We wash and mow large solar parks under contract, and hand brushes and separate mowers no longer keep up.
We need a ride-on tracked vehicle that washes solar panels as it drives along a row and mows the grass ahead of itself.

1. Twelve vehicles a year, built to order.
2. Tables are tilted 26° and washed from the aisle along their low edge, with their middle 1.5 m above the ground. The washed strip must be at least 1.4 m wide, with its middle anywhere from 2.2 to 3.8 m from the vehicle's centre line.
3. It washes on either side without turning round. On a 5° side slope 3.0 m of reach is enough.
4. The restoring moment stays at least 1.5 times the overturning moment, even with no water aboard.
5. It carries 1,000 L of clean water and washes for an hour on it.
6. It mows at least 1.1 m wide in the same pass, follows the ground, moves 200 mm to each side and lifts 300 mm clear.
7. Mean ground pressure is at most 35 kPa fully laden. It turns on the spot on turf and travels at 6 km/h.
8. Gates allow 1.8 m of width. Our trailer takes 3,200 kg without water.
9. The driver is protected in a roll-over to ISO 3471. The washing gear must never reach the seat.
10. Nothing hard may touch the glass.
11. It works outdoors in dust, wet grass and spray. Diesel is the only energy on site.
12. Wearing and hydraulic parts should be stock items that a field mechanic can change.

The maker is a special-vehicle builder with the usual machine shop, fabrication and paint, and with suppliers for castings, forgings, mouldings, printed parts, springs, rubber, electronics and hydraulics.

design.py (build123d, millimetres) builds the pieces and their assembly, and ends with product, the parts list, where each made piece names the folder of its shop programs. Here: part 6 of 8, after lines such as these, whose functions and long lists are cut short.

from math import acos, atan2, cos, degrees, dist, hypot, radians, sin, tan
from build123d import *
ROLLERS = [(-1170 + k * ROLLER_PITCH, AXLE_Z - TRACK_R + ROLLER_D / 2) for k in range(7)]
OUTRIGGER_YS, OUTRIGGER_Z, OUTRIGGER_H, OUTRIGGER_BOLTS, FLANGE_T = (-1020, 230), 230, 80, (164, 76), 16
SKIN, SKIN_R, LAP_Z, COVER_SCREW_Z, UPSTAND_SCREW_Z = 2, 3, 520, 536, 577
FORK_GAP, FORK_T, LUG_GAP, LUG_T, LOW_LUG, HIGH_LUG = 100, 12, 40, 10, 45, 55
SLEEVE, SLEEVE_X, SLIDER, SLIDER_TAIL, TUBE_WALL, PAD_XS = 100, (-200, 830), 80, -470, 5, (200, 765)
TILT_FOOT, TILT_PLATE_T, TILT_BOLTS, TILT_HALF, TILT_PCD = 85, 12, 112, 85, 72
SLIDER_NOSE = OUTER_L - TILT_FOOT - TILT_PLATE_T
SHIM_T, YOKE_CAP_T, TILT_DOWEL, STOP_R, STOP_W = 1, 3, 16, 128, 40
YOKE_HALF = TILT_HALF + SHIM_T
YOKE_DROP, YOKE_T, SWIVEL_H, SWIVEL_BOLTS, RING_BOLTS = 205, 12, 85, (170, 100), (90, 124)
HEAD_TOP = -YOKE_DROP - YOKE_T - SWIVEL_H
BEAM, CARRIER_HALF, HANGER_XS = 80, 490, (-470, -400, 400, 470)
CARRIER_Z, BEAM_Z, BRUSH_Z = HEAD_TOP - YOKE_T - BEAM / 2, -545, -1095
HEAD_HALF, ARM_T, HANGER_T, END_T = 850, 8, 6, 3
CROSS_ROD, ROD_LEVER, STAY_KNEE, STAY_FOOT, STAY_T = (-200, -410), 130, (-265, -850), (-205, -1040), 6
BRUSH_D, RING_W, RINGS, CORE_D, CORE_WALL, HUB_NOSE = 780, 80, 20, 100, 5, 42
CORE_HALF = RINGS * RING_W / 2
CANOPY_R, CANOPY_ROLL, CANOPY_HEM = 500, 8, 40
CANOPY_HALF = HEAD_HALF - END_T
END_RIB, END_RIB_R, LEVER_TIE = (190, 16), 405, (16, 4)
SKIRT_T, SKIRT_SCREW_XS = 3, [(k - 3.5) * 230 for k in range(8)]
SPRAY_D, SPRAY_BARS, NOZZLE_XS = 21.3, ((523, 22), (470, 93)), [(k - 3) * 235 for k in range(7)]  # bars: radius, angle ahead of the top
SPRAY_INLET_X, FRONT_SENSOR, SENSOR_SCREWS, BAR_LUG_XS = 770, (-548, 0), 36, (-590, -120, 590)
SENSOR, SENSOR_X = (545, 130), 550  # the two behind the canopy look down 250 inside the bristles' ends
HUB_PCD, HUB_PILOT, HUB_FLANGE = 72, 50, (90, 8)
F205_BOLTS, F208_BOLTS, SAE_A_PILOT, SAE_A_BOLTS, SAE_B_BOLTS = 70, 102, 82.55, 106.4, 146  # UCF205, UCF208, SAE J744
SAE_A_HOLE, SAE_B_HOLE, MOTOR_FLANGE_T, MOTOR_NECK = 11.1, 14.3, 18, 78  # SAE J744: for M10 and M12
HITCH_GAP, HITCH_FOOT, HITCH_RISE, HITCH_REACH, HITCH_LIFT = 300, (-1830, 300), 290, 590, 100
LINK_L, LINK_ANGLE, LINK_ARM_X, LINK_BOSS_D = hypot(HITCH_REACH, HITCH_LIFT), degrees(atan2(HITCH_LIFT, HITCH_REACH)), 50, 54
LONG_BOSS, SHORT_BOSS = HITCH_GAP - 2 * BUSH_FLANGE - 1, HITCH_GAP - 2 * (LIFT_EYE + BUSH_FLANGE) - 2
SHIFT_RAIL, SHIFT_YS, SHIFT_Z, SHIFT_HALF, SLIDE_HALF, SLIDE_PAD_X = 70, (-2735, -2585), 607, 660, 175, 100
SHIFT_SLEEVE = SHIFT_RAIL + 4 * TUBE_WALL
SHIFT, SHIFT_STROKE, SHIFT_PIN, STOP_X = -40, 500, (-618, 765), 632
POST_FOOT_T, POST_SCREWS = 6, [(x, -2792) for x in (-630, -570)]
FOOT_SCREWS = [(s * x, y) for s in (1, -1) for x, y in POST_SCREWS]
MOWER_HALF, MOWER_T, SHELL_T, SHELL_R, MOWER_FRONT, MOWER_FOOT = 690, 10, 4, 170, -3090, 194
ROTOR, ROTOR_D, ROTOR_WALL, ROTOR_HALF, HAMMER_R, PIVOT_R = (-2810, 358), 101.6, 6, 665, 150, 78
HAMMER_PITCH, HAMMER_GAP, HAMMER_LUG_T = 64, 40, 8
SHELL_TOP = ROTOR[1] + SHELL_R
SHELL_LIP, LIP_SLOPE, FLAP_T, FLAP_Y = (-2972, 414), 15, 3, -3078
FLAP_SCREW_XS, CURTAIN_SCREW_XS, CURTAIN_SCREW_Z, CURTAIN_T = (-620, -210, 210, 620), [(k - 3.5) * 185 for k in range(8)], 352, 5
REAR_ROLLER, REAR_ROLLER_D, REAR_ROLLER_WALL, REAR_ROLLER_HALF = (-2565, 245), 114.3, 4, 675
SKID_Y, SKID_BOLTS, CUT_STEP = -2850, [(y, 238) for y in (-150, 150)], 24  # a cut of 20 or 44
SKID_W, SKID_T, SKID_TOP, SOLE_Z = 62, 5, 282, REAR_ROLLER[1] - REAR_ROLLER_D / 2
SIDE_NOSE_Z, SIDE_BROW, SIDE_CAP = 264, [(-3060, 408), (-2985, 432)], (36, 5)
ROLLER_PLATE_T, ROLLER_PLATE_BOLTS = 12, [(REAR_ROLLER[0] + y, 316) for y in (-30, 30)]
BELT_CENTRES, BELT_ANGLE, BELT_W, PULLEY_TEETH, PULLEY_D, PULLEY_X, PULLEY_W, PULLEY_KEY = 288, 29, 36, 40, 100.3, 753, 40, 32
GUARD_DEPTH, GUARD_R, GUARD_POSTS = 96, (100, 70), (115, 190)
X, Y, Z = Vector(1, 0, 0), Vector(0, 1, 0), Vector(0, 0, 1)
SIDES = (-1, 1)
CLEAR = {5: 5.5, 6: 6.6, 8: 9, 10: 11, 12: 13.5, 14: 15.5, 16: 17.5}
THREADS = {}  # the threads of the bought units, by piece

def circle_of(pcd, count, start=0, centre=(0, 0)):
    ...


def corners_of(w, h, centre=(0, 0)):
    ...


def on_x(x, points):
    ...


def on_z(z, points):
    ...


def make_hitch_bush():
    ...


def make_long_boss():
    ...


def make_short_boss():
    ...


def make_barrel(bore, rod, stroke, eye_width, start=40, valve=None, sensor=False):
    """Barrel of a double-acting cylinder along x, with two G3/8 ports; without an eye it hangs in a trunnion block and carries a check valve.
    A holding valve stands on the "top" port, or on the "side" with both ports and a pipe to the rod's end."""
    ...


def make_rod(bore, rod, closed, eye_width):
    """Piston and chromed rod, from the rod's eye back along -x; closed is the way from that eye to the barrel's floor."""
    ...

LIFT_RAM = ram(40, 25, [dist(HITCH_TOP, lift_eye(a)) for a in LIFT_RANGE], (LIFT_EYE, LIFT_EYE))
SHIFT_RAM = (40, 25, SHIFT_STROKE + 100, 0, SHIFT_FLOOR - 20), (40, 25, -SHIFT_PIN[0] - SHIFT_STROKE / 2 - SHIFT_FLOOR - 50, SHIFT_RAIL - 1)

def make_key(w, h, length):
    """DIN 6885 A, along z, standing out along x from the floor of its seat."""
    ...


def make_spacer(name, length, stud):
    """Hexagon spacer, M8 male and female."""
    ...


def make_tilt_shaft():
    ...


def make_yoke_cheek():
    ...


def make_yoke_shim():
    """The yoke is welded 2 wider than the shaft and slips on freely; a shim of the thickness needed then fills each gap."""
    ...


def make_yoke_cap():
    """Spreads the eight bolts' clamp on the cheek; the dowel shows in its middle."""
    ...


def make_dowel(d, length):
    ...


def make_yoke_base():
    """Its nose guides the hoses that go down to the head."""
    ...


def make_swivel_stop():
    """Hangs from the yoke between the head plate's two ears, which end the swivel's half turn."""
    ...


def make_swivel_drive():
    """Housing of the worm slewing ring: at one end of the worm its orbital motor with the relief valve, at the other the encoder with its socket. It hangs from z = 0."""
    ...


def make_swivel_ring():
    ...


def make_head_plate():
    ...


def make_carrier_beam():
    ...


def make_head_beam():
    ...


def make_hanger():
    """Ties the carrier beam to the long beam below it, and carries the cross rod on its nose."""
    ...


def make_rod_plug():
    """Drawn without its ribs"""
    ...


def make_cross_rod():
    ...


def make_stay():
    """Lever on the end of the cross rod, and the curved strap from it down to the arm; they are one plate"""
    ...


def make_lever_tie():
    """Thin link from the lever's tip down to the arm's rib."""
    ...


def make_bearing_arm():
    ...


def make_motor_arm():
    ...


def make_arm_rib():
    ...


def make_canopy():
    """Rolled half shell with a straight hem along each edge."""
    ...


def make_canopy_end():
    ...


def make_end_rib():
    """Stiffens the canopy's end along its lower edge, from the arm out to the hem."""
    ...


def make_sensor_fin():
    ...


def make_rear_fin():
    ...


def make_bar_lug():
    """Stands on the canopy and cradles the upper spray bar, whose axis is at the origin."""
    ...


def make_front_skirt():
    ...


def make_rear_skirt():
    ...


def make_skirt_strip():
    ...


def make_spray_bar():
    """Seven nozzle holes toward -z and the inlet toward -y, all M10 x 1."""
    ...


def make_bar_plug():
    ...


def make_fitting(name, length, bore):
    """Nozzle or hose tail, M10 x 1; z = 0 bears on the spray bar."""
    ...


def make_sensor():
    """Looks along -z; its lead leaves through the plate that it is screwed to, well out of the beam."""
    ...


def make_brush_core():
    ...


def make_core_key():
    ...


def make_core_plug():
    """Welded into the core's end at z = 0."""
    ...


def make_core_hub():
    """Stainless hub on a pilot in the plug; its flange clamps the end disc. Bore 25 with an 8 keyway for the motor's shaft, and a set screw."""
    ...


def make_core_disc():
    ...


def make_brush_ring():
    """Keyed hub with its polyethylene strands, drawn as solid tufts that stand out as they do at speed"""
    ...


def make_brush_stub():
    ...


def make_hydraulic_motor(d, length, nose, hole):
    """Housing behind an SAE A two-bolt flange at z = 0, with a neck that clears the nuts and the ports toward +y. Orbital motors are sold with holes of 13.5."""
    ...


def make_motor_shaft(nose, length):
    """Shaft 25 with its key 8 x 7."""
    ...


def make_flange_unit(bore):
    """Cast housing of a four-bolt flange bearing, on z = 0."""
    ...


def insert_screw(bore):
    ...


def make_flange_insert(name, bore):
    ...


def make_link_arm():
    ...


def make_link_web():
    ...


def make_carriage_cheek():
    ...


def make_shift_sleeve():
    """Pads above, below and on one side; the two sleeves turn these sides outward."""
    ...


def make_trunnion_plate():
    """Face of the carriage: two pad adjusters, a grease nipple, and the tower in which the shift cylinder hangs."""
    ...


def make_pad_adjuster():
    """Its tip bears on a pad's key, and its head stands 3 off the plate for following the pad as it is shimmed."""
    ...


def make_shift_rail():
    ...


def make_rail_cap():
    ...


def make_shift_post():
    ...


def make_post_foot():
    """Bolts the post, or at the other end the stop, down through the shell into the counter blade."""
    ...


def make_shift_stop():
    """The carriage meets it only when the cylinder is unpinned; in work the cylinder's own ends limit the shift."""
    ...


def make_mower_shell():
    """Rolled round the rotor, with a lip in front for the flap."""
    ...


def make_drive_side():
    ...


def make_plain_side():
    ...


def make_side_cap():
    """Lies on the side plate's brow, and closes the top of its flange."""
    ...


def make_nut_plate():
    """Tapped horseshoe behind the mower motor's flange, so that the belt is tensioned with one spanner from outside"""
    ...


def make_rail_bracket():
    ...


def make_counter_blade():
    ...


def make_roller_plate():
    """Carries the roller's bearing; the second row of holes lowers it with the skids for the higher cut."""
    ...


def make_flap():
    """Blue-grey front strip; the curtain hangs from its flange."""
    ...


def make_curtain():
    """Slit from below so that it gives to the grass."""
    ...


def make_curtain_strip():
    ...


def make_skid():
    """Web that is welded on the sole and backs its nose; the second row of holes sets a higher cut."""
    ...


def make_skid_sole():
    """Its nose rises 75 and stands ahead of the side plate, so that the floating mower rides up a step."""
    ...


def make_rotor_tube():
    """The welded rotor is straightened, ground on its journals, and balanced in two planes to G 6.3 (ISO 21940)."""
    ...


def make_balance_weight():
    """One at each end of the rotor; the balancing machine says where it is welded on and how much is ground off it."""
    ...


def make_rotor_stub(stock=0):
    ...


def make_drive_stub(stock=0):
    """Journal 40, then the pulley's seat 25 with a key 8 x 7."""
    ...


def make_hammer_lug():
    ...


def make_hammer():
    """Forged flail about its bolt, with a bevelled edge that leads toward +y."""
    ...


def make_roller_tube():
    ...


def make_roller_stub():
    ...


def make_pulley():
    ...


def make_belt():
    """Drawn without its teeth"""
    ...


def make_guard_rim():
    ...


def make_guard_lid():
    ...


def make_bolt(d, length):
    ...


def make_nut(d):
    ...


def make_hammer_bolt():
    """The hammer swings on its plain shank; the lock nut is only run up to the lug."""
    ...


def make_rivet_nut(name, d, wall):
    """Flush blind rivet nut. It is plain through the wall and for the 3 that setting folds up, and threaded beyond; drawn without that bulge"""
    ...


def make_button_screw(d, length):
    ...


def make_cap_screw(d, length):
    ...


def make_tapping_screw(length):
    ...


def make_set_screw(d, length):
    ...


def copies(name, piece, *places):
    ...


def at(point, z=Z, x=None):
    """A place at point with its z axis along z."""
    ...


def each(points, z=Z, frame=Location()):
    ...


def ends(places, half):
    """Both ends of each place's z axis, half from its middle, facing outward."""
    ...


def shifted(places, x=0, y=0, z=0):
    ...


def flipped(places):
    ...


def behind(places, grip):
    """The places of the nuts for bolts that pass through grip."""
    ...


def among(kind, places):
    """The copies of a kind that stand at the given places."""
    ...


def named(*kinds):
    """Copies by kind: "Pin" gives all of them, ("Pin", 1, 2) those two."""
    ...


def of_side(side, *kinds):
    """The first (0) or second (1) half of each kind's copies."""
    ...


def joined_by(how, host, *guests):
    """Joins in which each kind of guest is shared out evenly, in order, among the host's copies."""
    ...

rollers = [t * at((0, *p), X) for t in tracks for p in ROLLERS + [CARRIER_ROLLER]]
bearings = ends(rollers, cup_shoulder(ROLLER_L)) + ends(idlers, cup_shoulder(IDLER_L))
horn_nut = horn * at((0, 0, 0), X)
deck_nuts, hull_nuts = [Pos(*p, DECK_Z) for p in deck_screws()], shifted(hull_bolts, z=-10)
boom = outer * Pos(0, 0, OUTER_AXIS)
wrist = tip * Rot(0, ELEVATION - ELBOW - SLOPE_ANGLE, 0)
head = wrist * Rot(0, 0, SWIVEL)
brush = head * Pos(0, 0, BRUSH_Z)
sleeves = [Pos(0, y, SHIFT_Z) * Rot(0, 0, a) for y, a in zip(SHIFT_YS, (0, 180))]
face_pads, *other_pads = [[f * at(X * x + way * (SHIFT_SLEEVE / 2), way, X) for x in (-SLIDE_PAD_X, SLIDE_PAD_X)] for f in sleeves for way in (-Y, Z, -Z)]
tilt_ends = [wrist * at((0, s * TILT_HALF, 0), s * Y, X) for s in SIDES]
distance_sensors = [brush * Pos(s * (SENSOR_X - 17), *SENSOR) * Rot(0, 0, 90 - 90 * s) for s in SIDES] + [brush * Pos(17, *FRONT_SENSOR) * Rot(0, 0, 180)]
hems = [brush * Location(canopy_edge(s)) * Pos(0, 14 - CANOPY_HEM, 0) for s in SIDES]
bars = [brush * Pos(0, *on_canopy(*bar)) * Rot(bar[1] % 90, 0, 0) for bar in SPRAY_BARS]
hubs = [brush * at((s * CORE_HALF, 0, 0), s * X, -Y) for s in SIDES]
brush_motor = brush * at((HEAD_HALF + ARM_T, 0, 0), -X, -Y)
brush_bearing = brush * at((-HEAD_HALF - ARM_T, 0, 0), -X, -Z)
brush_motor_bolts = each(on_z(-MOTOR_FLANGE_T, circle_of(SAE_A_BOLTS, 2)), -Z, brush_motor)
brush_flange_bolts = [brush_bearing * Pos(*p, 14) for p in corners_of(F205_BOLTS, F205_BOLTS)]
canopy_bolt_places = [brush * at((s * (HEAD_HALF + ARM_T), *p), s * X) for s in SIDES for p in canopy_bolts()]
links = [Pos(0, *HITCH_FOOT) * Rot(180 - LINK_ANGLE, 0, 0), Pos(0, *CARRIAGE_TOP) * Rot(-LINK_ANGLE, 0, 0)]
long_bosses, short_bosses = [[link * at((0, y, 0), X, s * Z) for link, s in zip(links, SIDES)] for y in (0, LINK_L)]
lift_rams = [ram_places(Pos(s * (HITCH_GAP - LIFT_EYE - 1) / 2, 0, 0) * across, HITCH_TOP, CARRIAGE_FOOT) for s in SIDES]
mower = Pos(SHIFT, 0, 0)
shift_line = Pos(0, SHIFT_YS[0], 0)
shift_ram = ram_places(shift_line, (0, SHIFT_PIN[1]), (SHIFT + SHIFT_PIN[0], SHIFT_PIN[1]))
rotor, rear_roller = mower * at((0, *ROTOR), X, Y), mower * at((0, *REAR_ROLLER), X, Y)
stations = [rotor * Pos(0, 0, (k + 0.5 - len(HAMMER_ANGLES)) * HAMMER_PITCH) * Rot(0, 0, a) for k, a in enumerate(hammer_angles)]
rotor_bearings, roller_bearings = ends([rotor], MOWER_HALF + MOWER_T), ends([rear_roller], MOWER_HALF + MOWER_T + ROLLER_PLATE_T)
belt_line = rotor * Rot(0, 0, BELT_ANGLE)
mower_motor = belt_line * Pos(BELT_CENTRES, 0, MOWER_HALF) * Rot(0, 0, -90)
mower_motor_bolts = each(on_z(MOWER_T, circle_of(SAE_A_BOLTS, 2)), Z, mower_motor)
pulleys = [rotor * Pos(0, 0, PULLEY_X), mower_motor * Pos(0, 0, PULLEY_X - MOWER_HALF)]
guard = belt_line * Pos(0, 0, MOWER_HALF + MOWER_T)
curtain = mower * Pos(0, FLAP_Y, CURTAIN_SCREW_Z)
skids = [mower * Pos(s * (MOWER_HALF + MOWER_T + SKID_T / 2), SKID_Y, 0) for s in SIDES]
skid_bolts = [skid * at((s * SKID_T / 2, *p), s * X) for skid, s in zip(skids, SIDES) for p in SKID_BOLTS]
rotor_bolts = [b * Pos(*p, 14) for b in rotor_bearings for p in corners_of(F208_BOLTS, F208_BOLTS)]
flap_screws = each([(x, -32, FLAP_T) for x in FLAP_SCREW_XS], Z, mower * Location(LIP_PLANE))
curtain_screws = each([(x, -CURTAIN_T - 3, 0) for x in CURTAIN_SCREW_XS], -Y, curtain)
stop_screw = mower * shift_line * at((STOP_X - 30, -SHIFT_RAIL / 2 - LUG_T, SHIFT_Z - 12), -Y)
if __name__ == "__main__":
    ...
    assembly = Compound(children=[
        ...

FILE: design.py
        *copies("Tilt foot bolt", make_bolt(12, 30), each(on_x(SLIDER_NOSE, corners_of(TILT_BOLTS, TILT_BOLTS)), -X, boom)),  # Tilt foot bolt
        *copies("Tilt shaft", make_tilt_shaft(), wrist),  # Tilt shaft
        *copies("Yoke cheek", make_yoke_cheek(), [wrist * Pos(0, s * (YOKE_HALF + LUG_T / 2), 0) for s in SIDES]),  # Yoke cheek
        *copies("Yoke base", make_yoke_base(), wrist * Pos(0, 0, -YOKE_DROP)),  # Yoke base
        *copies("Swivel stop", make_swivel_stop(), wrist * Pos(-STOP_R, 0, 0)),  # Swivel stop
        *copies("Yoke shim", make_yoke_shim(), tilt_ends),  # Yoke shim
        *copies("Yoke dowel", make_dowel(TILT_DOWEL, 24), shifted(tilt_ends, z=-13)),  # Yoke dowel
        *copies("Yoke cap", make_yoke_cap(), shifted(tilt_ends, z=SHIM_T + LUG_T)),  # Yoke cap
        *copies("Yoke bolt", make_bolt(12, 30), [end * Pos(*p, SHIM_T + LUG_T + YOKE_CAP_T) for end in tilt_ends for p in circle_of(TILT_PCD, 8)]),  # Yoke bolt
        *copies("Swivel drive", make_swivel_drive(), wrist * Pos(0, 0, -YOKE_DROP - YOKE_T)),  # Swivel drive
        *copies("Swivel bolt", make_bolt(12, 30), each(on_z(-YOKE_DROP, corners_of(*SWIVEL_BOLTS)), Z, wrist)),  # Swivel bolt
        *copies("Swivel ring", make_swivel_ring(), head * Pos(0, 0, -YOKE_DROP - YOKE_T)),  # Swivel ring
        *copies("Ring bolt", make_bolt(12, 30), each(on_z(HEAD_TOP - YOKE_T, corners_of(*RING_BOLTS)), -Z, head)),  # Ring bolt
        *copies("Head plate", make_head_plate(), head * Pos(0, 0, HEAD_TOP)),  # Head plate
        *copies("Carrier beam", make_carrier_beam(), head * Pos(0, 0, CARRIER_Z)),  # Carrier beam
        *copies("Head beam", make_head_beam(), head * Pos(0, 0, BEAM_Z)),  # Head beam
        *copies("Hanger", make_hanger(), [head * Pos(x, 0, 0) for x in HANGER_XS]),  # Hanger
        *copies("Cross rod", make_cross_rod(), head * at((-HEAD_HALF - 65, *CROSS_ROD), X)),  # Cross rod
        *copies("Stay", make_stay(), [head * Pos(s * (HEAD_HALF + ARM_T + STAY_T / 2), 0, 0) for s in SIDES]),  # Stay
        *copies("Lever tie", make_lever_tie(), [head * Pos(s * (HEAD_HALF + ARM_T + STAY_T + LEVER_TIE[1] / 2), 0, 0) for s in SIDES]),  # Lever tie
        *copies("Bearing arm", make_bearing_arm(), brush * Pos(-HEAD_HALF - ARM_T / 2, 0, 0)),  # Bearing arm
        *copies("Motor arm", make_motor_arm(), brush * Pos(HEAD_HALF + ARM_T / 2, 0, 0)),  # Motor arm
        *copies("Arm rib", make_arm_rib(), [brush * at((s * (HEAD_HALF + ARM_T + 15), 0, (BEAM_Z - BRUSH_Z) / 2 + 60), Y, Z) for s in SIDES]),  # Arm rib
        *copies("Canopy", make_canopy(), brush),  # Canopy
        *copies("Canopy end", make_canopy_end(), [brush * Pos(s * (HEAD_HALF - END_T / 2), 0, 0) for s in SIDES]),  # Canopy end
        *copies("End rib", make_end_rib(), [brush * Rot(CANOPY_ROLL, 0, 0) * at((s * HEAD_HALF, e * END_RIB_R, 0), s * X, Z) for s in SIDES for e in SIDES]),  # End rib
        *copies("Canopy bolt", make_bolt(8, 25), canopy_bolt_places),  # Canopy bolt
        *copies("Canopy nut", make_nut(8), behind(canopy_bolt_places, ARM_T + END_T)),  # Canopy nut
        *copies("Front skirt", make_front_skirt(), hems[0]),  # Front skirt
        *copies("Rear skirt", make_rear_skirt(), hems[1]),  # Rear skirt
        *copies("Skirt strip", make_skirt_strip(), shifted(hems, z=SKIRT_T)),  # Skirt strip
        *copies("Skirt screw", make_tapping_screw(16), [hem * Pos(x, 0, SKIRT_T + SKIN) for hem in hems for x in SKIRT_SCREW_XS]),  # Skirt screw
        *copies("Rod plug", make_rod_plug(), ends([head * at((0, *CROSS_ROD), X)], HEAD_HALF + 65)),  # Rod plug
        *copies("Spray bar", make_spray_bar(), bars),  # Spray bar
        *copies("Bar plug", make_bar_plug(), [bar * at((s * CANOPY_HALF, 0, 0), s * X) for bar in bars for s in SIDES]),  # Bar plug
        *copies("Bar screw", make_button_screw(8, 12), [bar * at((s * HEAD_HALF, 0, 0), s * X) for bar in bars for s in SIDES]),  # Bar screw
        *copies("Nozzle", make_fitting("Nozzle", 24, 1.2), [bar * at((x, 0, -SPRAY_D / 2), -Z) for bar in bars for x in NOZZLE_XS]),  # Nozzle
        *copies("Hose tail", make_fitting("Hose tail", 45, 6), [bar * at((SPRAY_INLET_X, -SPRAY_D / 2, 0), -Y) for bar in bars]),  # Hose tail
        *copies("Sensor fin", make_sensor_fin(), brush * Pos(17 + END_T / 2, 0, 0)),  # Sensor fin
        *copies("Rear fin", make_rear_fin(), [brush * Pos(s * (SENSOR_X - 17 - END_T / 2), 0, 0) for s in SIDES]),  # Rear fin
        *copies("Bar lug", make_bar_lug(), [bars[0] * Pos(x, 0, 0) for x in BAR_LUG_XS]),  # Bar lug
        *copies("Distance sensor", make_sensor(), distance_sensors),  # Distance sensor
        *copies("Sensor screw", make_button_screw(6, 12), [sensor * at((-END_T, 0, s * SENSOR_SCREWS / 2), -X) for sensor in distance_sensors for s in SIDES]),  # Sensor screw
        *copies("Brush core", make_brush_core(), brush * at((10 - CORE_HALF, 0, 0), X, Y)),  # Brush core
        *copies("Core key", make_core_key(), [brush * at((0, s * (CORE_D / 2 + 4), 0), X, s * Y) for s in SIDES]),  # Core key
        *copies("Core plug", make_core_plug(), hubs),  # Core plug
        *copies("Core hub", make_core_hub(), hubs),  # Core hub
        *copies("Brush ring", make_brush_ring(), [brush * at((k * RING_W - CORE_HALF, 0, 0), X, Y) * Rot(0, 0, 180 * k) for k in range(RINGS)]),  # Brush ring
        *copies("Core disc", make_core_disc(), hubs),  # Core disc
        *copies("Hub bolt", make_cap_screw(8, 25), [hub * Pos(*p, END_T + HUB_FLANGE[1]) for hub in hubs for p in circle_of(HUB_PCD, 6)]),  # Hub bolt
        *copies("Hub screw", make_set_screw(8, 12), [hub * at((-24.49, 0, 26), -X) for hub in hubs]),  # Hub screw
        *copies("Brush stub", make_brush_stub(), hubs[0] * Pos(0, 0, -20)),  # Brush stub
        *copies("Brush motor", make_hydraulic_motor(78, 160, 6, CLEAR[12]), brush_motor),  # Brush motor
        *copies("Brush shaft", make_motor_shaft(6, 56), brush_motor),  # Brush shaft
        *copies("Brush motor bolt", make_bolt(12, 45), brush_motor_bolts),  # Brush motor bolt
        *copies("Brush motor nut", make_nut(12), behind(brush_motor_bolts, MOTOR_FLANGE_T + ARM_T)),  # Brush motor nut
        *copies("Brush flange bolt", make_bolt(10, 35), brush_flange_bolts),  # Brush flange bolt
        *copies("Brush flange nut", make_nut(10), behind(brush_flange_bolts, 14 + ARM_T)),  # Brush flange nut
        *copies("Small flange unit", make_flange_unit(25), brush_bearing, roller_bearings),  # Small flange unit
        *copies("Small insert", make_flange_insert("Small insert", 25), brush_bearing, roller_bearings),  # Small insert
        *copies("Small flange bolt", make_bolt(10, 25), [b * Pos(*p, 14) for b in roller_bearings for p in corners_of(F205_BOLTS, F205_BOLTS)]),  # Small flange bolt
        *copies("Insert screw", make_set_screw(6, 6), [b * at((bore / 2 + 5.99, 0, insert_screw(bore)), X) for group, bore in (([brush_bearing] + roller_bearings, 25), (rotor_bearings, 40)) for b in group]),  # Insert screw

        *copies("Link arm", make_link_arm(), [k * Pos(s * LINK_ARM_X, 0, 0) for k in links for s in SIDES]),  # Link arm
        *copies("Link web", make_link_web(), links),  # Link web
        *copies("Long boss", make_long_boss(), long_bosses),  # Long boss
        *copies("Short boss", make_short_boss(), short_bosses),  # Short boss
        *copies("Hitch bush", make_hitch_bush(), [p for a, b in zip(long_bosses, short_bosses) for p in ends([a], LONG_BOSS / 2) + ends([b], SHORT_BOSS / 2)]),  # Hitch bush
        *copies("Lift barrel", make_barrel(*LIFT_RAM[0]), [r[0] for r in lift_rams]),  # Lift barrel
        *copies("Lift rod", make_rod(*LIFT_RAM[1]), [r[1] for r in lift_rams]),  # Lift rod
        *copies("Carriage cheek", make_carriage_cheek(), [Pos(s * (HITCH_GAP + FORK_T) / 2, 0, 0) for s in SIDES]),  # Carriage cheek
        *copies("Shift sleeve", make_shift_sleeve(), sleeves),  # Shift sleeve
        *copies("Trunnion plate", make_trunnion_plate(), [shift_line * Pos(0, s * (SHIFT_SLEEVE + LUG_T) / 2, 0) for s in SIDES]),  # Trunnion plate
        *copies("Pad adjuster", make_pad_adjuster(), shifted(face_pads, z=LUG_T + 3)),  # Pad adjuster
        *copies("Shift barrel", make_barrel(*SHIFT_RAM[0]), flipped(shift_ram[:1])),  # Shift barrel
        *copies("Trunnion bolt", make_cap_screw(12, 25), [shift_line * at((0, s * (SHIFT_SLEEVE / 2 + LUG_T), SHIFT_PIN[1]), s * Y) for s in SIDES]),  # Trunnion bolt
        *copies("Shift rod", make_rod(*SHIFT_RAM[1]), shift_ram[1]),  # Shift rod
        *copies("Shift rail", make_shift_rail(), [mower * Pos(0, y, SHIFT_Z) for y in SHIFT_YS]),  # Shift rail
        *copies("Rail cap", make_rail_cap(), [mower * Pos(s * (SHIFT_HALF - FLANGE_T / 2), y, SHIFT_Z) for y in SHIFT_YS for s in SIDES]),  # Rail cap
        *copies("Shift post", make_shift_post(), [mower * shift_line * Pos(0, s * (SHIFT_RAIL + LUG_T) / 2, 0) for s in SIDES]),  # Shift post
        *copies("Post foot", make_post_foot(), [mower * Pos(0, 0, SHELL_TOP + POST_FOOT_T / 2) * Rot(0, a, 0) for a in (0, 180)]),  # Post foot
        *copies("Post screw", make_bolt(8, 20), each(on_z(SHELL_TOP + POST_FOOT_T, FOOT_SCREWS), Z, mower)),  # Post screw
        *copies("Shift stop", make_shift_stop(), mower * shift_line * Pos(0, -SHIFT_RAIL / 2, 0)),  # Shift stop
        *copies("Stop screw", make_cap_screw(12, 35), stop_screw),  # Stop screw
        *copies("Stop nut", make_rivet_nut("Stop nut", 12, TUBE_WALL), stop_screw * Pos(0, 0, -LUG_T)),  # Stop nut
        *copies("Rail bolt", make_bolt(16, 30), [mower * at((s * (SHIFT_HALF + MOWER_T), y, SHIFT_Z), s * X) for y in SHIFT_YS for s in SIDES]),  # Rail bolt
        *copies("Mower shell", make_mower_shell(), mower),  # Mower shell
        *copies("Plain side", make_plain_side(), mower),  # Plain side
        *copies("Drive side", make_drive_side(), mower),  # Drive side
        *copies("Side cap", make_side_cap(), [mower * Pos(s * (MOWER_HALF + SIDE_CAP[0] / 2), 0, 0) for s in SIDES]),  # Side cap
        *copies("Rail bracket", make_rail_bracket(), [mower * Pos(s * (SHIFT_HALF + MOWER_T / 2), 0, 0) for s in SIDES]),  # Rail bracket
        *copies("Counter blade", make_counter_blade(), mower * Pos(0, POST_SCREWS[0][1], SHELL_TOP - SHELL_T - 5)),  # Counter blade
        *copies("Flap", make_flap(), mower),  # Flap
        *copies("Flap screw", make_button_screw(6, 16), flap_screws),  # Flap screw
        *copies("Curtain", make_curtain(), curtain),  # Curtain
        *copies("Curtain strip", make_curtain_strip(), curtain * Pos(0, -CURTAIN_T, 0)),  # Curtain strip
        *copies("Curtain screw", make_button_screw(6, 20), curtain_screws),  # Curtain screw
        *copies("Flap nut", make_nut(6), behind(flap_screws, FLAP_T + SHELL_T), behind(curtain_screws, 3 + CURTAIN_T + FLAP_T)),  # Flap nut
        *copies("Skid", make_skid(), skids),  # Skid
        *copies("Skid sole", make_skid_sole(), [mower * Pos(s * (MOWER_HALF + SKID_W / 2), SKID_Y, 0) for s in SIDES]),  # Skid sole
        *copies("Skid bolt", make_bolt(12, 30), skid_bolts),  # Skid bolt
        *copies("Skid nut", make_nut(12), behind(skid_bolts, SKID_T + MOWER_T)),  # Skid nut
        *copies("Rotor tube", make_rotor_tube(), rotor * Pos(0, 0, -ROTOR_HALF)),  # Rotor tube
        *copies("Rotor stub", make_rotor_stub(), ends([rotor], ROTOR_HALF)[0]),  # Rotor stub
        *copies("Drive stub", make_drive_stub(), ends([rotor], ROTOR_HALF)[1]),  # Drive stub
        *copies("Balance weight", make_balance_weight(), [rotor * Rot(0, 0, 90 * s) * Pos(ROTOR_D / 2, 0, s * (ROTOR_HALF - 14)) for s in SIDES]),  # Balance weight
        *copies("Hammer lug", make_hammer_lug(), [p * Pos(0, 0, s * (HAMMER_GAP + HAMMER_LUG_T) / 2) for p in stations for s in SIDES]),  # Hammer lug
        *copies("Hammer", make_hammer(), shifted(stations, PIVOT_R)),  # Hammer
        *copies("Hammer bolt", make_hammer_bolt(), shifted(stations, PIVOT_R, z=HAMMER_GAP / 2 + HAMMER_LUG_T)),  # Hammer bolt
        *copies("Hammer nut", make_nut(12), flipped(shifted(stations, PIVOT_R, z=-HAMMER_GAP / 2 - HAMMER_LUG_T))),  # Hammer nut
        *copies("Large flange unit", make_flange_unit(40), rotor_bearings),  # Large flange unit
        *copies("Large insert", make_flange_insert("Large insert", 40), rotor_bearings),  # Large insert
        *copies("Large flange bolt", make_bolt(14, 45), rotor_bolts),  # Large flange bolt
        *copies("Large flange nut", make_nut(14), behind(rotor_bolts, 14 + MOWER_T)),  # Large flange nut
        *copies("Roller tube", make_roller_tube(), rear_roller * Pos(0, 0, -REAR_ROLLER_HALF)),  # Roller tube
        *copies("Roller stub", make_roller_stub(), ends([rear_roller], REAR_ROLLER_HALF)),  # Roller stub
        *copies("Roller plate", make_roller_plate(), [mower * Pos(s * (MOWER_HALF + MOWER_T + ROLLER_PLATE_T / 2), 0, 0) for s in SIDES]),  # Roller plate
        *copies("Roller plate bolt", make_bolt(12, 25), [mower * at((s * (MOWER_HALF + MOWER_T + ROLLER_PLATE_T), *p), s * X) for s in SIDES for p in ROLLER_PLATE_BOLTS]),  # Roller plate bolt
        *copies("Mower motor", make_hydraulic_motor(106, 215, PULLEY_X - MOWER_HALF - 1, SAE_A_HOLE), mower_motor),  # Mower motor
        *copies("Mower shaft", make_motor_shaft(PULLEY_X - MOWER_HALF, PULLEY_X - MOWER_HALF + PULLEY_W), mower_motor),  # Mower shaft
        *copies("Mower motor bolt", make_bolt(10, 45), mower_motor_bolts),  # Mower motor bolt
        *copies("Nut plate", make_nut_plate(), mower_motor * Pos(0, 0, -MOTOR_FLANGE_T)),  # Nut plate
        *copies("Rotor key", make_key(8, 7, PULLEY_KEY), pulleys[0] * Pos(8.5, 0, PULLEY_W / 2)),  # Rotor key
        *copies("Pulley", make_pulley(), pulleys),  # Pulley
        *copies("Pulley screw", make_set_screw(8, 16), [p * at((-28.49, 0, PULLEY_W / 2), -X) for p in pulleys]),  # Pulley screw
        *copies("Belt", make_belt(), belt_line * Pos(0, 0, PULLEY_X + 2)),  # Belt
        *copies("Guard post", make_spacer("Guard post", GUARD_DEPTH, 10), [guard * Pos(x, 0, 0) for x in GUARD_POSTS]),  # Guard post
        *copies("Guard rim", make_guard_rim(), guard * Pos(0, 0, 8)),  # Guard rim
        *copies("Guard lid", make_guard_lid(), guard * Pos(0, 0, GUARD_DEPTH)),  # Guard lid
        *copies("Guard screw", make_button_screw(8, 12), [guard * Pos(x, 0, GUARD_DEPTH + SKIN) for x in GUARD_POSTS]),  # Guard screw
    ])

    WHITE, GREY, BLACK, DARK, GLOSS = "white paint", "#3d4f66 paint", "#17181b paint", "#23272e paint", "#0c0c0e paint"
    S355, S235, DC01, SHAFT, INOX = "structural steel S355", "mild steel S235", "steel DC01", "hardened shaft steel", "stainless steel 304"
    made = {
        (S355, WHITE): [
            "Chassis rail", "Bulkhead", "Nose plate", "Nose beam", "Rail doubler", "Belly lug", "Post rib", "Hoop beam", "Post sleeve", "Shear wall", "Wall rib", "Tail plate", "Deck", "Left sill", "Right sill", "Deck bearer", "Column bed", "Engine bearer", "Rest bearer", "Battery stop", "Hood upstand",
            "Locker upstand", "Hitch cheek", "Hoop post", "Stick stand", "Stick plate", "Console stand", "Pedestal", "Pedestal flange", "Pedestal gusset", "Kingpost",
            "Turret base", "Turret cheek", "Turret web", "Inner boom", "Boom cap", "Inner cheek", "Boom boss", "Shoulder lug", "Elbow lug", "Low lug", "High lug", "Sleeve", "Outer cheek", "Slider",
            "Slider plate", "Link arm", "Link web", "Long boss", "Short boss", "Carriage cheek", "Shift sleeve", "Trunnion plate", "Shift rail", "Rail cap",
            "Shift post", "Shift stop", "Mower shell", "Plain side", "Drive side", "Rail bracket", "Counter blade", "Side cap", "Skid", "Skid sole", "Boom keeper", "Pin keeper",
            "Pad boss", "Post foot", "Roller plate", "Dash stay"],
        (S355, GREY): [
            "Track plate", "Track top", "Fork rib", "Guide bar", "Abutment", "Front frame web", "Rear frame web", "Motor plate", "Motor rib", "Outrigger", "Outrigger flange", "Idler hub", "Idler disc", "Idler rim", "Idler arm", "Idler bridge",
            "Rotor tube", "Rotor stub", "Drive stub", "Hammer lug", "Balance weight", "Roller tube", "Roller stub", "Roll hoop", "Hoop sleeve", "Sleeve cover", "Yoke cap"],
        (S355, BLACK): [
            "Yoke cheek", "Yoke base", "Swivel stop", "Head plate", "Carrier beam", "Head beam", "Hanger", "Cross rod", "Stay", "Lever tie", "Bearing arm", "Motor arm", "Arm rib"],
        (S355, "zinc steel"): ["End washer", "Pump rest", "Nut plate"],
        (S235, WHITE): ["Grab rail", "Grab bar", "Hose guide"],
        (S235, GREY): ["Belly panel", "Grease cover", "Beacon stalk", "Flap"],
        (S235, BLACK): ["Tank base", "Tank wall", "Oil wall", "Suction spigot", "Tank lid", "Tank neck", "Dip tube", "Filter pad"],
        (S235, "zinc steel"): ["Curtain strip", "Battery strap"],
        (DC01, WHITE): [
            "Console", "Cowl front", "Left corner", "Right corner", "Dash", "Hood shell", "Hood front", "Hood back", "Hood lid", "Hood door", "Locker shell", "Locker front",
            "Box shell", "Box front", "Box back", "Seat box", "Seat box side", "Seat lid", "Guard rim", "Guard lid"],
        (DC01, GREY): ["Hatch", "Hose cover"],
        (DC01, DARK): ["Cowl grille", "Vent grille", "Hood grille", "Locker grille", "Box grille"],
        ("steel C45", GREY): ["Track roller"],
        ("steel C45", "steel"): ["Roller axle", "Idler axle"],
        ("wear steel 450 HB", GREY): ["Sprocket"],
        (SHAFT, "steel"): ["Boom pin", "Fork pin", "Lug pin", "Post pin", "Hitch pin"],
        (INOX, "stainless steel"): ["Water base", "Water wall", "Water baffle", "Water tie", "Water lid", "Water neck", "Water outlet", "Spray bar", "Bar plug", "Brush stub", "Core hub", "Axle collar", "Yoke shim", "Pad shim", "Shift shim"],
        ("aluminium 5052-H32", GLOSS): ["Canopy", "Canopy end", "Sensor fin", "Rear fin", "Bar lug", "End rib"],
        ("aluminium 5052-H32", "aluminium"): ["Core disc", "Skirt strip"],
        ("aluminium 6061-T6", "aluminium"): ["Brush core", "Core key", "Core plug"],
        ("phosphor bronze", "bronze"): ["Slew bush", "Boom bush", "Hitch bush"],
        ("acetal (POM)", "black plastic"): ["Wear pad", "Shift pad", "Pad key"],
        ("rubber EPDM", "black rubber"): ["Front skirt", "Rear skirt", "Curtain"],
        ("FR4", "green"): ["Relay board"],
    }
    standard = {
        "ISO4017 M8x10": ["Earth bolt"], "ISO4017 M8x12": ["Belly screw"], "ISO4017 M8x16": ["Seat bolt", "Seat lid bolt"], "ISO4017 M8x20": ["Tank bolt", "Filter bolt", "Dash screw", "Post screw", "Sleeve cover screw"],
        "ISO4017 M8x25": ["Canopy bolt", "Cooler bolt", "Bank bolt"], "ISO4017 M8x30": ["Hull bolt"],
        "ISO4017 M8x60": ["Selector bolt"], "ISO4017 M8x90": ["Clamp bolt"], "ISO4017 M8x200": ["Strap screw"], "ISO4017 M10x16": ["Keeper bolt"], "ISO4017 M10x20": ["Can bolt", "Rest bolt"],
        "ISO4017 M10x25": ["Engine bolt", "Small flange bolt"], "ISO4017 M10x35": ["Brush flange bolt", "Stack bolt"], "ISO4017 M10x45": ["Mower motor bolt"], "ISO4017 M12x25": ["Roller plate bolt"],
        "ISO4017 M12x30": ["Tilt foot bolt", "Swivel bolt", "Ring bolt", "Skid bolt", "Yoke bolt"], "ISO4017 M12x35": ["Pump bolt", "Track motor bolt"], "ISO4017 M12x40": ["Sprocket bolt"],
        "ISO4017 M12x45": ["Brush motor bolt"], "ISO4017 M14x220": ["Hoop bolt"], "ISO4017 M14x45": ["Large flange bolt"], "ISO2338 16x24": ["Yoke dowel"],
        "ISO4017 M16x30": ["Rail bolt", "Axle bolt", "Idler bolt"], "ISO4017 M16x35": ["Pedestal bolt", "Kingpost bolt"], "ISO4017 M16x45": ["Actuator bolt", "Outrigger bolt", "Tensioner bolt"],
        "ISO4762 M12x25": ["Trunnion bolt"], "ISO4762 M12x35": ["Stop screw"], "ISO4762 M8x25": ["Hub bolt"], "ISO7380 M5x10": ["Controller screw", "Fuse box screw"], "ISO7380 M5x12": ["Joystick screw", "Fuse lid screw"],
        "ISO7380 M6x10": ["Grease cover screw"], "ISO7380 M6x12": ["Sensor screw"], "ISO7380 M6x16": ["Flap screw", "Cowl screw", "Hood screw", "Locker screw", "Box screw"],
        "ISO7380 M6x20": ["Curtain screw", "Level sensor screw"], "ISO7380 M8x20": ["Seat box screw"],
        "ISO7380 M8x12": ["Hose cover screw", "Bar screw", "Guard screw"], "ISO7045 M3x6": ["Board screw"],
        "ISO4026 M6x6": ["Insert screw"], "ISO4026 M8x10": ["Beacon screw"], "ISO4026 M8x12": ["Hub screw"], "ISO4026 M8x16": ["Pulley screw"],
        "TAPPING 4.8x13": ["Cowl grille screw", "Hood grille screw", "Locker grille screw", "Box grille screw"], "TAPPING 4.8x16": ["Headlamp screw", "Skirt screw", "Keypad screw"],
        "ISO7040 M6": ["Reflector nut", "Flap nut"], "ISO7040 M8": ["Canopy nut"], "ISO7040 M10": ["Lamp nut", "Brush flange nut"],
        "ISO7040 M12": ["Hammer nut", "Skid nut", "Brush motor nut"], "ISO7040 M14": ["Large flange nut", "Hoop nut"], "CLINCH M6": ["Hatch nut", "Hood nut"],
    }
    PLASTIC = "black plastic"
    units = {  # what is bought: piece -> (material, finish, grams)
        "rubber track 300 x 72 x 82 with steel cores": {"Track": ("rubber", "black rubber", 118000)},
        "radial piston wheel motor 625 cm3, 350 bar, with spring-applied brake": {"Track motor": ("cast iron", GREY, 27000), "Track hub": ("steel", GREY, 18000)},
        "track tensioner, grease ram with recoil spring, 34 kN preload": {"Tensioner": ("steel", BLACK, 14000)},
        "taper roller bearing 30206, 30 x 62 x 17.25": {"Bearing cone": ("steel", "steel", 150), "Bearing cup": ("steel", "steel", 80)},
        "shaft seal 40 x 62 x 7, NBR, with dust lip": {"Shaft seal": ("NBR rubber", "black rubber", 22)},
        "shim ring DIN 988 30 x 42 x 0.5, from a set of 0.4 to 1": {"Bearing shim": ("steel", "steel", 3)},
        "rubber engine mount 60 x 40 M10": {"Engine mount": ("rubber", "black rubber", 260)},
        "turbo diesel engine 30 kW 3000 rpm with 12 V starter, start relay, electric throttle and 60 A alternator, SAE B housing": {"Engine": ("cast iron", "#4b5560 paint", 170000)},
        "tandem axial piston pump 2 x 24 cm3, 350 bar, charge pump, 12 V control, SAE B": {"Track pump": ("cast iron", BLACK, 28000)},
        "axial piston pump 21 cm3, 280 bar, charge pump, 12 V control, SAE A": {"Mower pump": ("cast iron", BLACK, 13000)},
        "gear pump 14 cm3, 180 bar, SAE A": {"Gear pump": ("aluminium", "aluminium", 4500)},
        "dry air filter 5 inch": {"Air filter": ("PP", PLASTIC, 1800)},
        "exhaust silencer 140 x 420": {"Silencer": ("steel", "blackened steel", 6000)},
        "water and oil cooler 450 x 580 with shroud": {"Cooler": ("aluminium", BLACK, 19000)},
        "vented NBR tank cap 60 with dipstick": {"Tank cap": ("NBR rubber", "black rubber", 80)},
        "weld socket M16 x 1.5": {"Drain socket": ("steel", BLACK, 62)},
        "drain plug M16 x 1.5, DIN 910": {"Drain plug": ("steel", "zinc steel", 38)},

        "vented EPDM tank cap 160": {"Water cap": ("EPDM rubber", "black rubber", 260)},
        "proportional valve bank, 6 sections with port reliefs, 40 L/min, 12 V 1.5 A coils": {"Valve bank": ("cast iron", BLACK, 24000)},
        "valve block for hitch (with holding and float valves), shift, brakes and water pump, 12 V 1.5 A coils": {"Service block": ("aluminium", "aluminium", 7200)},
        "diaphragm accumulator 0.75 L, 210 bar": {"Accumulator": ("steel", BLACK, 2600)},
        "diaphragm water pump 20 L/min 20 bar with hydraulic motor and 12 V valve": {"Water pump": ("aluminium", "#b02a20 paint", 11000)},
        "water strainer G1, 80 mesh, with shut-off valve": {"Water strainer": ("PP", PLASTIC, 900)},
        "high-pressure bowl filter 315 bar, 10 micron, 60 L/min, with bypass": {"Pressure filter": ("cast iron", BLACK, 4600)},
        "spin-on return filter 12 bar, 25 micron, 90 L/min, with 1.7 bar bypass": {"Return filter": ("steel", "white paint", 1900)},
        "lead-acid starter battery 12 V 74 Ah, DIN L3": {"Battery": ("PP", PLASTIC, 17500)},
        "electronic horn 12 V 1 A, 107 dB(A), IP67, with two-pole plug": {"Horn": ("PA6", PLASTIC, 190)},
        "mobile safety controller 12 V, 40 outputs 2.5 A, CAN, IP67": {"Controller": ("aluminium", "aluminium", 1300)},
        "inclinometer, two axes, 12 V 0.5 W, CAN, IP67": {"Level sensor": ("aluminium", BLACK, 140)},
        "junction box 150 x 200 x 100, IP67, with gasket and ten cable glands": {"Fuse box": ("PC", "#b9bcbf plastic", 720), "Fuse lid": ("PC", "#b9bcbf plastic", 140)},
        "battery isolator 22, 12 V 250 A, IP67": {"Isolator": ("PA6", "#c8241c plastic", 160)},
        "battery clamp, minus, with cover": {"Minus clamp": ("brass", PLASTIC, 90)},
        "battery clamp, plus, with cover and a 50 A fuse for the board's lead": {"Plus clamp": ("brass", "#c8241c plastic", 110)},
        "weld nut DIN 929 M8": {"Weld nut": ("steel", "steel", 6)},
        "blind rivet nut M6, flush": {"Sill nut": ("steel", "zinc steel", 4)},
        "blind rivet nut M6, flush, grip 4 to 6": {"Level sensor nut": ("steel", "zinc steel", 4)},
        "blind rivet nut M8, flush, grip 4 to 6.5": {"Chassis nut": ("steel", "zinc steel", 6)},
        "blind rivet nut M8, flush": {"Tube nut": ("steel", "zinc steel", 6)},
        "blind rivet nut M12, flush": {"Stop nut": ("steel", "zinc steel", 14)},
        "grease nipple DIN 71412 A M8 x 1": {"Grease nipple": ("steel", "zinc steel", 4)},
        "flail bolt M12 x 75, 10.9, plain for 52": {"Hammer bolt": ("steel", "zinc steel", 80)},
        "hexagon spacer M3 x 15": {"Standoff": ("brass", "brass", 3)},
        "hexagon spacer M8 x 66, stud 18": {"Hose post": ("steel", "zinc steel", 75)},
        "hexagon spacer M8 x 96": {"Guard post": ("steel", "zinc steel", 106)},
        "LED headlamp 12 V 24 W": {"Headlamp": ("aluminium", BLACK, 620), "Headlamp lens": ("PC", "clear", 60)},
        "LED work lamp 12 V 27 W": {"Work lamp": ("aluminium", BLACK, 750), "Work lamp lens": ("PC", "#c9ced4 plastic", 60)},
        "LED beacon 12 V 15 W, pole mount": {"Beacon base": ("ABS", PLASTIC, 330), "Beacon lens": ("PC", "#e2701a plastic", 170)},
        "reflector 40 x 52 with M6 stud": {"Reflector": ("acrylic", "#b3261e plastic", 22)},
        "star knob 40 with M6 stud": {"Hatch knob": ("PA6", PLASTIC, 28)},
        "wing knob 34 with M6 stud": {"Hood knob": ("PA6", PLASTIC, 9)},
        "suspension seat with slide rails, lap belt and 12 V seat switch": {"Seat": ("foam", "#1d1e21 plastic", 19800)},
        "two-axis joystick with two thumb rollers, four buttons and a trigger, 12 V, CAN": {"Joystick": ("PA6", PLASTIC, 750)},
        "keypad, ten keys, 12 V 1 W, CAN, IP67": {"Keypad": ("PA6", PLASTIC, 160)},
        "throttle dial 22, 12 V, Hall sensor": {"Throttle dial": ("PA6", PLASTIC, 60)},
        "emergency stop button 22, two breaking contacts, 12 V 10 A": {"Stop button": ("PA6", "#c8241c plastic", 70)},
        "key switch 22, off-run-start, 12 V 25 A": {"Key switch": ("zinc", PLASTIC, 90)},
        "engine gauge 52, 12 V 1 W": {"Gauge": ("ABS", PLASTIC, 110)},
        "ribbed tube plug 120 x 60": {"Post plug": ("LDPE", PLASTIC, 48)},
        "ribbed tube plug 30": {"Rod plug": ("LDPE", PLASTIC, 5)},
        "rubber grommet for a hole of 66": {"Loom grommet": ("rubber", "black rubber", 11)},
        "rubber grommet for a hole of 36": {"Deck grommet": ("rubber", "black rubber", 5)},
        "rubber grommet for a hole of 30": {"Small grommet": ("rubber", "black rubber", 4)},
        "rubber grommet for a hole of 24": {"Post grommet": ("rubber", "black rubber", 3)},
        "rack and pinion rotary actuator 3000 N m at 180 bar, 220 deg, with counterbalance valves and CAN angle sensor": {"Slew actuator": ("cast iron", GREY, 48000), "Slew pinion": ("steel", "steel", 7000)},
        "parallel key DIN 6885 A 25 x 14 x 110": {"Kingpost key": ("steel", "steel", 290)},
        "parallel key DIN 6885 A 8 x 7 x 32": {"Rotor key": ("steel", "steel", 14)},
        "hydraulic cylinder 70/40 x 498, 180 bar, with bushed, greased eyes and counterbalance valve": {"Shoulder barrel": ("steel", GREY, 11000), "Shoulder rod": ("steel", "chrome", 8500)},
        "hydraulic cylinder 60/30 x 513, 180 bar, with bushed, greased eyes and counterbalance valve": {"Elbow barrel": ("steel", GREY, 8000), "Elbow rod": ("steel", "chrome", 6000)},
        "hydraulic cylinder 40/25 x 600, 180 bar, with bushed, greased eyes, check valve and CAN stroke sensor": {"Telescope barrel": ("steel", GREY, 5500), "Telescope rod": ("steel", "chrome", 4200)},
        "hydraulic cylinder 40/25 x 211, 180 bar, with bushed, greased eyes": {"Lift barrel": ("steel", GREY, 2800), "Lift rod": ("steel", "chrome", 2800)},
        "hydraulic trunnion cylinder 40/25 x 500, 180 bar, with stop tube and check valve": {"Shift barrel": ("steel", GREY, 6800), "Shift rod": ("steel", "chrome", 3800)},
        "stacked twin hose clamp, 4 x 28": {"Hose clamp": ("PP", "#2f6b3c plastic", 190)},
        "cover plate for a twin hose clamp, DIN 3015": {"Clamp plate": ("steel", "zinc steel", 64)},
        "selector valve 6/2, 250 bar, 12 V 2 A coils": {"Selector valve": ("aluminium", BLACK, 1600)},
        "twin solenoid valve for water, nickel-plated brass with EPDM seats, 20 bar, 12 V 0.8 A coils": {"Water valve": ("brass", "chrome", 1300)},
        "helical rotary actuator 1700 N m at 180 bar, with counterbalance valves": {"Tilt actuator": ("cast iron", GREY, 13000), "Tilt shaft": ("steel", GREY, 8000)},
        "worm slewing drive 62:1, 600 N m, with orbital motor 50 cm3, 60 bar cross-port relief valve and absolute multi-turn CAN encoder 12 V 1 W": {"Swivel drive": ("cast iron", BLACK, 14800), "Swivel ring": ("steel", BLACK, 6500)},
        "flat fan nozzle M10 x 1, 0.9 L/min": {"Nozzle": ("brass", "brass", 20)},
        "hose tail M10 x 1 for 10 hose": {"Hose tail": ("brass", "brass", 28)},
        "ultrasonic distance sensor 12 V 0.5 W, IP67, with brass inserts": {"Distance sensor": ("PA6", PLASTIC, 110)},
        "brush ring 780 x 100 x 80 with polyethylene bristles": {"Brush ring": ("HDPE", "#141416 plastic", 1200)},
        "orbital motor 160 cm3, SAE A, shaft 25": {"Brush motor": ("cast iron", BLACK, 5600), "Brush shaft": ("steel", "steel", 700)},
        "axial piston motor 19 cm3, 280 bar, SAE A, shaft 25": {"Mower motor": ("cast iron", GREY, 11000), "Mower shaft": ("steel", "steel", 1000)},
        "flange bearing unit UCF205": {"Small flange unit": ("cast iron", GREY, 620), "Small insert": ("steel", "steel", 125)},
        "flange bearing unit UCF208": {"Large flange unit": ("cast iron", GREY, 1300), "Large insert": ("steel", "steel", 380)},
        "adjusting plug M36 x 1.5 with head": {"Pad adjuster": ("steel", "blackened steel", 270)},
        "socket plug M36 x 1.5 x 12": {"Pad plug": ("steel", "zinc steel", 85)},
        "forged flail hammer 84 wide, bore 12.4": {"Hammer": ("steel", "blackened steel", 720)},
        "flanged toothed pulley 40-8MGT-36, bore 25 with keyway": {"Pulley": ("steel", "blackened steel", 2200)},
        "high-torque toothed belt 8MGT-896-36 with carbon cord, over 45 kW at 3,000 rpm on 40 teeth": {"Belt": ("rubber", "black rubber", 150)},
    }
    pieces = {name: {"folder": name.lower().replace(" ", "_"), "material": material, "finish": finish} for (material, finish), names in made.items() for name in names}
    pieces |= {name: {"bought": size} for size, names in standard.items() for name in names}
    pieces |= {name: {"bought": sold, "material": m, "finish": f, "grams": g} | ({"threads": THREADS[name]} if name in THREADS else {}) for sold, parts in units.items() for name, (m, f, g) in parts.items()}

    per_side = len(ROLLERS) + 1
    hands = ("right", "left")
    clamp_nuts, seat_lid_nuts = [("Weld nut", 1), ("Weld nut", 2)], ("Weld nut", 3, 4, 5, 6)
    wheel_names = [f"{hand} roller {k + 1}" for hand in hands for k in range(per_side)] + [f"{hand} idler" for hand in hands]

    def pinned(pin, number, keeper):
        """A pin of 30 with its keeper and bolt."""
        return (pin, number), ("Pin keeper", keeper), ("Keeper bolt", keeper)

    def level_sensor(number):
        return ("Level sensor", number), ("Level sensor screw", 2 * number - 1, 2 * number)

    boom_pad_kinds = ("Pad boss", *range(1, 7)), ("Pad key", *range(1, 9)), ("Pad plug", *range(1, 9))
    shift_pad_kinds = ("Pad boss", *range(7, 17)), ("Pad key", *range(9, 21)), ("Pad plug", *range(9, 19))

    bodies = {
        "frame": named("Deck"),
        **{f"{hand} sprocket": named(*of_side(k, "Track hub", "Sprocket", "Sprocket bolt")) for k, hand in enumerate(hands)},
        **{name: named(("Bearing cup", 2 * k + 1, 2 * k + 2), ("Shaft seal", 2 * k + 1, 2 * k + 2), *([("Track roller", k + 1)] if k < len(rollers) else of_side(k - len(rollers), "Idler hub", "Idler disc", "Idler rim"))) for k, name in enumerate(wheel_names)},
        "turret": named("Slew pinion", "Kingpost", "Kingpost key", "End washer", "Kingpost bolt", "Turret base", "Turret cheek", "Turret web", "Hose guide", ("Boom pin", 1), ("Boom keeper", 1), ("Keeper bolt", 12), *pinned("Fork pin", 1, 1)),
        "inner boom": named("Inner boom", "Boom cap", "Inner cheek", "Boom boss", "Boom bush", "Shoulder lug", "Elbow lug", ("Grease nipple", 2, 3), ("Tube nut", 1, 2), "Hose post", "Hose cover", "Hose cover screw", "Level sensor nut", *level_sensor(2), *pinned("Lug pin", 1, 3), *pinned("Lug pin", 2, 4)),
        **{kind.lower(): named(kind) for kind in ("Shoulder barrel", "Shoulder rod", "Elbow barrel", "Elbow rod", "Telescope barrel", "Telescope rod", "Shift rod")},
        "outer boom": named("Sleeve", "Outer cheek", "Wear pad", "Pad shim", *boom_pad_kinds, "Sleeve cover", "Sleeve cover screw", *level_sensor(3), "Low lug", clamp_nuts[0], ("Boom pin", 2), ("Boom keeper", 2), ("Keeper bolt", 13), *pinned("Fork pin", 2, 2), *pinned("Lug pin", 3, 5), *of_side(0, "Hose clamp", "Clamp plate", "Clamp bolt")),
        "slider": named("Slider", "Slider plate", "High lug", clamp_nuts[1], ("Tube nut", 3, 4), *of_side(1, "Hose clamp", "Clamp plate", "Clamp bolt"), *pinned("Lug pin", 4, 6), "Selector valve", *of_side(0, "Selector bolt"), "Tilt actuator", "Tilt foot bolt"),
        "wrist": named("Tilt shaft", "Yoke cheek", "Yoke base", "Swivel stop", "Yoke shim", "Yoke dowel", "Yoke cap", "Yoke bolt", "Swivel drive", "Swivel bolt", *level_sensor(4)),
        "head": named(
            "Swivel ring", "Ring bolt", "Head plate", "Carrier beam", "Head beam", "Hanger", "Cross rod", "Rod plug", "Stay", "Bearing arm", "Motor arm", "Arm rib", "Canopy", "Canopy end", "Canopy bolt", "Canopy nut",
            "Front skirt", "Rear skirt", "Skirt strip", "Skirt screw", "Spray bar", "Bar plug", "Bar screw", "Nozzle", "Hose tail", "Sensor fin", "Rear fin", "Bar lug", "End rib", "Lever tie", "Distance sensor", "Sensor screw", "Brush motor", "Brush motor bolt",
            ("Small flange unit", 1), "Brush motor nut", "Brush flange bolt", "Brush flange nut", ("Tube nut", 5, 6), "Water valve", *of_side(1, "Selector bolt")),
        "brush": named("Brush core", "Core key", "Core plug", "Core hub", "Brush ring", "Core disc", "Hub bolt", "Hub screw", "Brush stub", "Brush shaft", ("Small insert", 1), ("Insert screw", 1)),
        **{name: named(*of_side(k, "Link arm", "Link web", "Long boss", "Short boss", "Hitch bush"), ("Grease nipple", 2 * k + 4, 2 * k + 5)) for k, name in enumerate(("lower link", "upper link"))},
        **{f"{hand} lift {part}": named((f"Lift {part}", k + 1)) for k, hand in enumerate(hands) for part in ("barrel", "rod")},
        "carriage": named("Carriage cheek", "Shift sleeve", "Shift pad", "Shift shim", *shift_pad_kinds, ("Grease nipple", 8, 9), "Trunnion plate", "Pad adjuster", "Shift barrel", "Trunnion bolt", *pinned("Hitch pin", 3, 10), *pinned("Hitch pin", 4, 11)),
        "mower": named(
            "Shift rail", "Rail cap", "Shift post", "Post foot", "Post screw", "Roller plate", "Roller plate bolt", "Shift stop", "Stop screw", "Stop nut", "Rail bolt", *pinned("Post pin", 1, 7), "Mower shell", "Plain side", "Drive side", "Rail bracket", "Counter blade",
            "Flap", "Flap screw", "Curtain", "Curtain strip", "Curtain screw", "Flap nut", "Side cap", "Skid", "Skid sole", "Skid bolt", "Skid nut", "Large flange unit", "Large flange bolt", "Large flange nut", ("Small flange unit", 2, 3), "Small flange bolt",
            "Mower motor", "Mower motor bolt", "Nut plate", "Belt", "Guard post", "Guard rim", "Guard lid", "Guard screw"),
        "rotor": named("Rotor tube", "Rotor stub", "Drive stub", "Balance weight", "Hammer lug", "Hammer bolt", "Hammer nut", "Large insert", ("Insert screw", 4, 5), "Rotor key", *of_side(0, "Pulley", "Pulley screw")),
        "drive pulley": named("Mower shaft", *of_side(1, "Pulley", "Pulley screw")),
        "rear roller": named("Roller tube", "Roller stub", ("Small insert", 2, 3), ("Insert screw", 2, 3)),
        **{f"hammer {k + 1}": named(("Hammer", k + 1)) for k in range(len(stations))},
    }

    in_rollers, in_idlers = range(1, 2 * len(rollers) + 1), range(2 * len(rollers) + 1, len(bearings) + 1)
    joins = [
        *joined_by("weld", "Deck", "Chassis rail", "Bulkhead", "Nose plate", "Tail plate", "Left sill", "Right sill", "Deck bearer", "Column bed", "Engine bearer", "Rest bearer", "Battery stop", "Hood upstand", "Locker upstand", "Hoop post", "Stick stand", "Console stand"),
        *joined_by("weld", "Chassis rail", "Deck bearer", "Nose plate", "Tail plate"), *joined_by("weld", ("Chassis rail", 1), "Bulkhead"), *joined_by("weld", ("Chassis rail", 2), "Bulkhead"),
        *joined_by("weld", "Right sill", *of_side(0, "Deck bearer")), *joined_by("weld", "Left sill", *of_side(1, "Deck bearer")),
        *joined_by("weld", "Deck", "Post rib"), *joined_by("crimp", "Deck", among("Chassis nut", deck_nuts)), *joined_by("weld", "Nose beam", "Chassis rail", "Nose plate"), *joined_by("weld", "Hoop post", "Post sleeve"),
        *joined_by("crimp", ("Chassis rail", 1), among("Chassis nut", hull_nuts[:4])), *joined_by("crimp", ("Chassis rail", 2), among("Chassis nut", [horn_nut])), *joined_by("crimp", "Tail plate", among("Chassis nut", hull_nuts[4:])),
        *joined_by("weld", "Chassis rail", "Rail doubler", "Belly lug"), *joined_by("weld", ("Bulkhead", 1, 4, 1, 4), "Rail doubler"), *joined_by("weld", "Shear wall", "Deck", "Hoop post"),
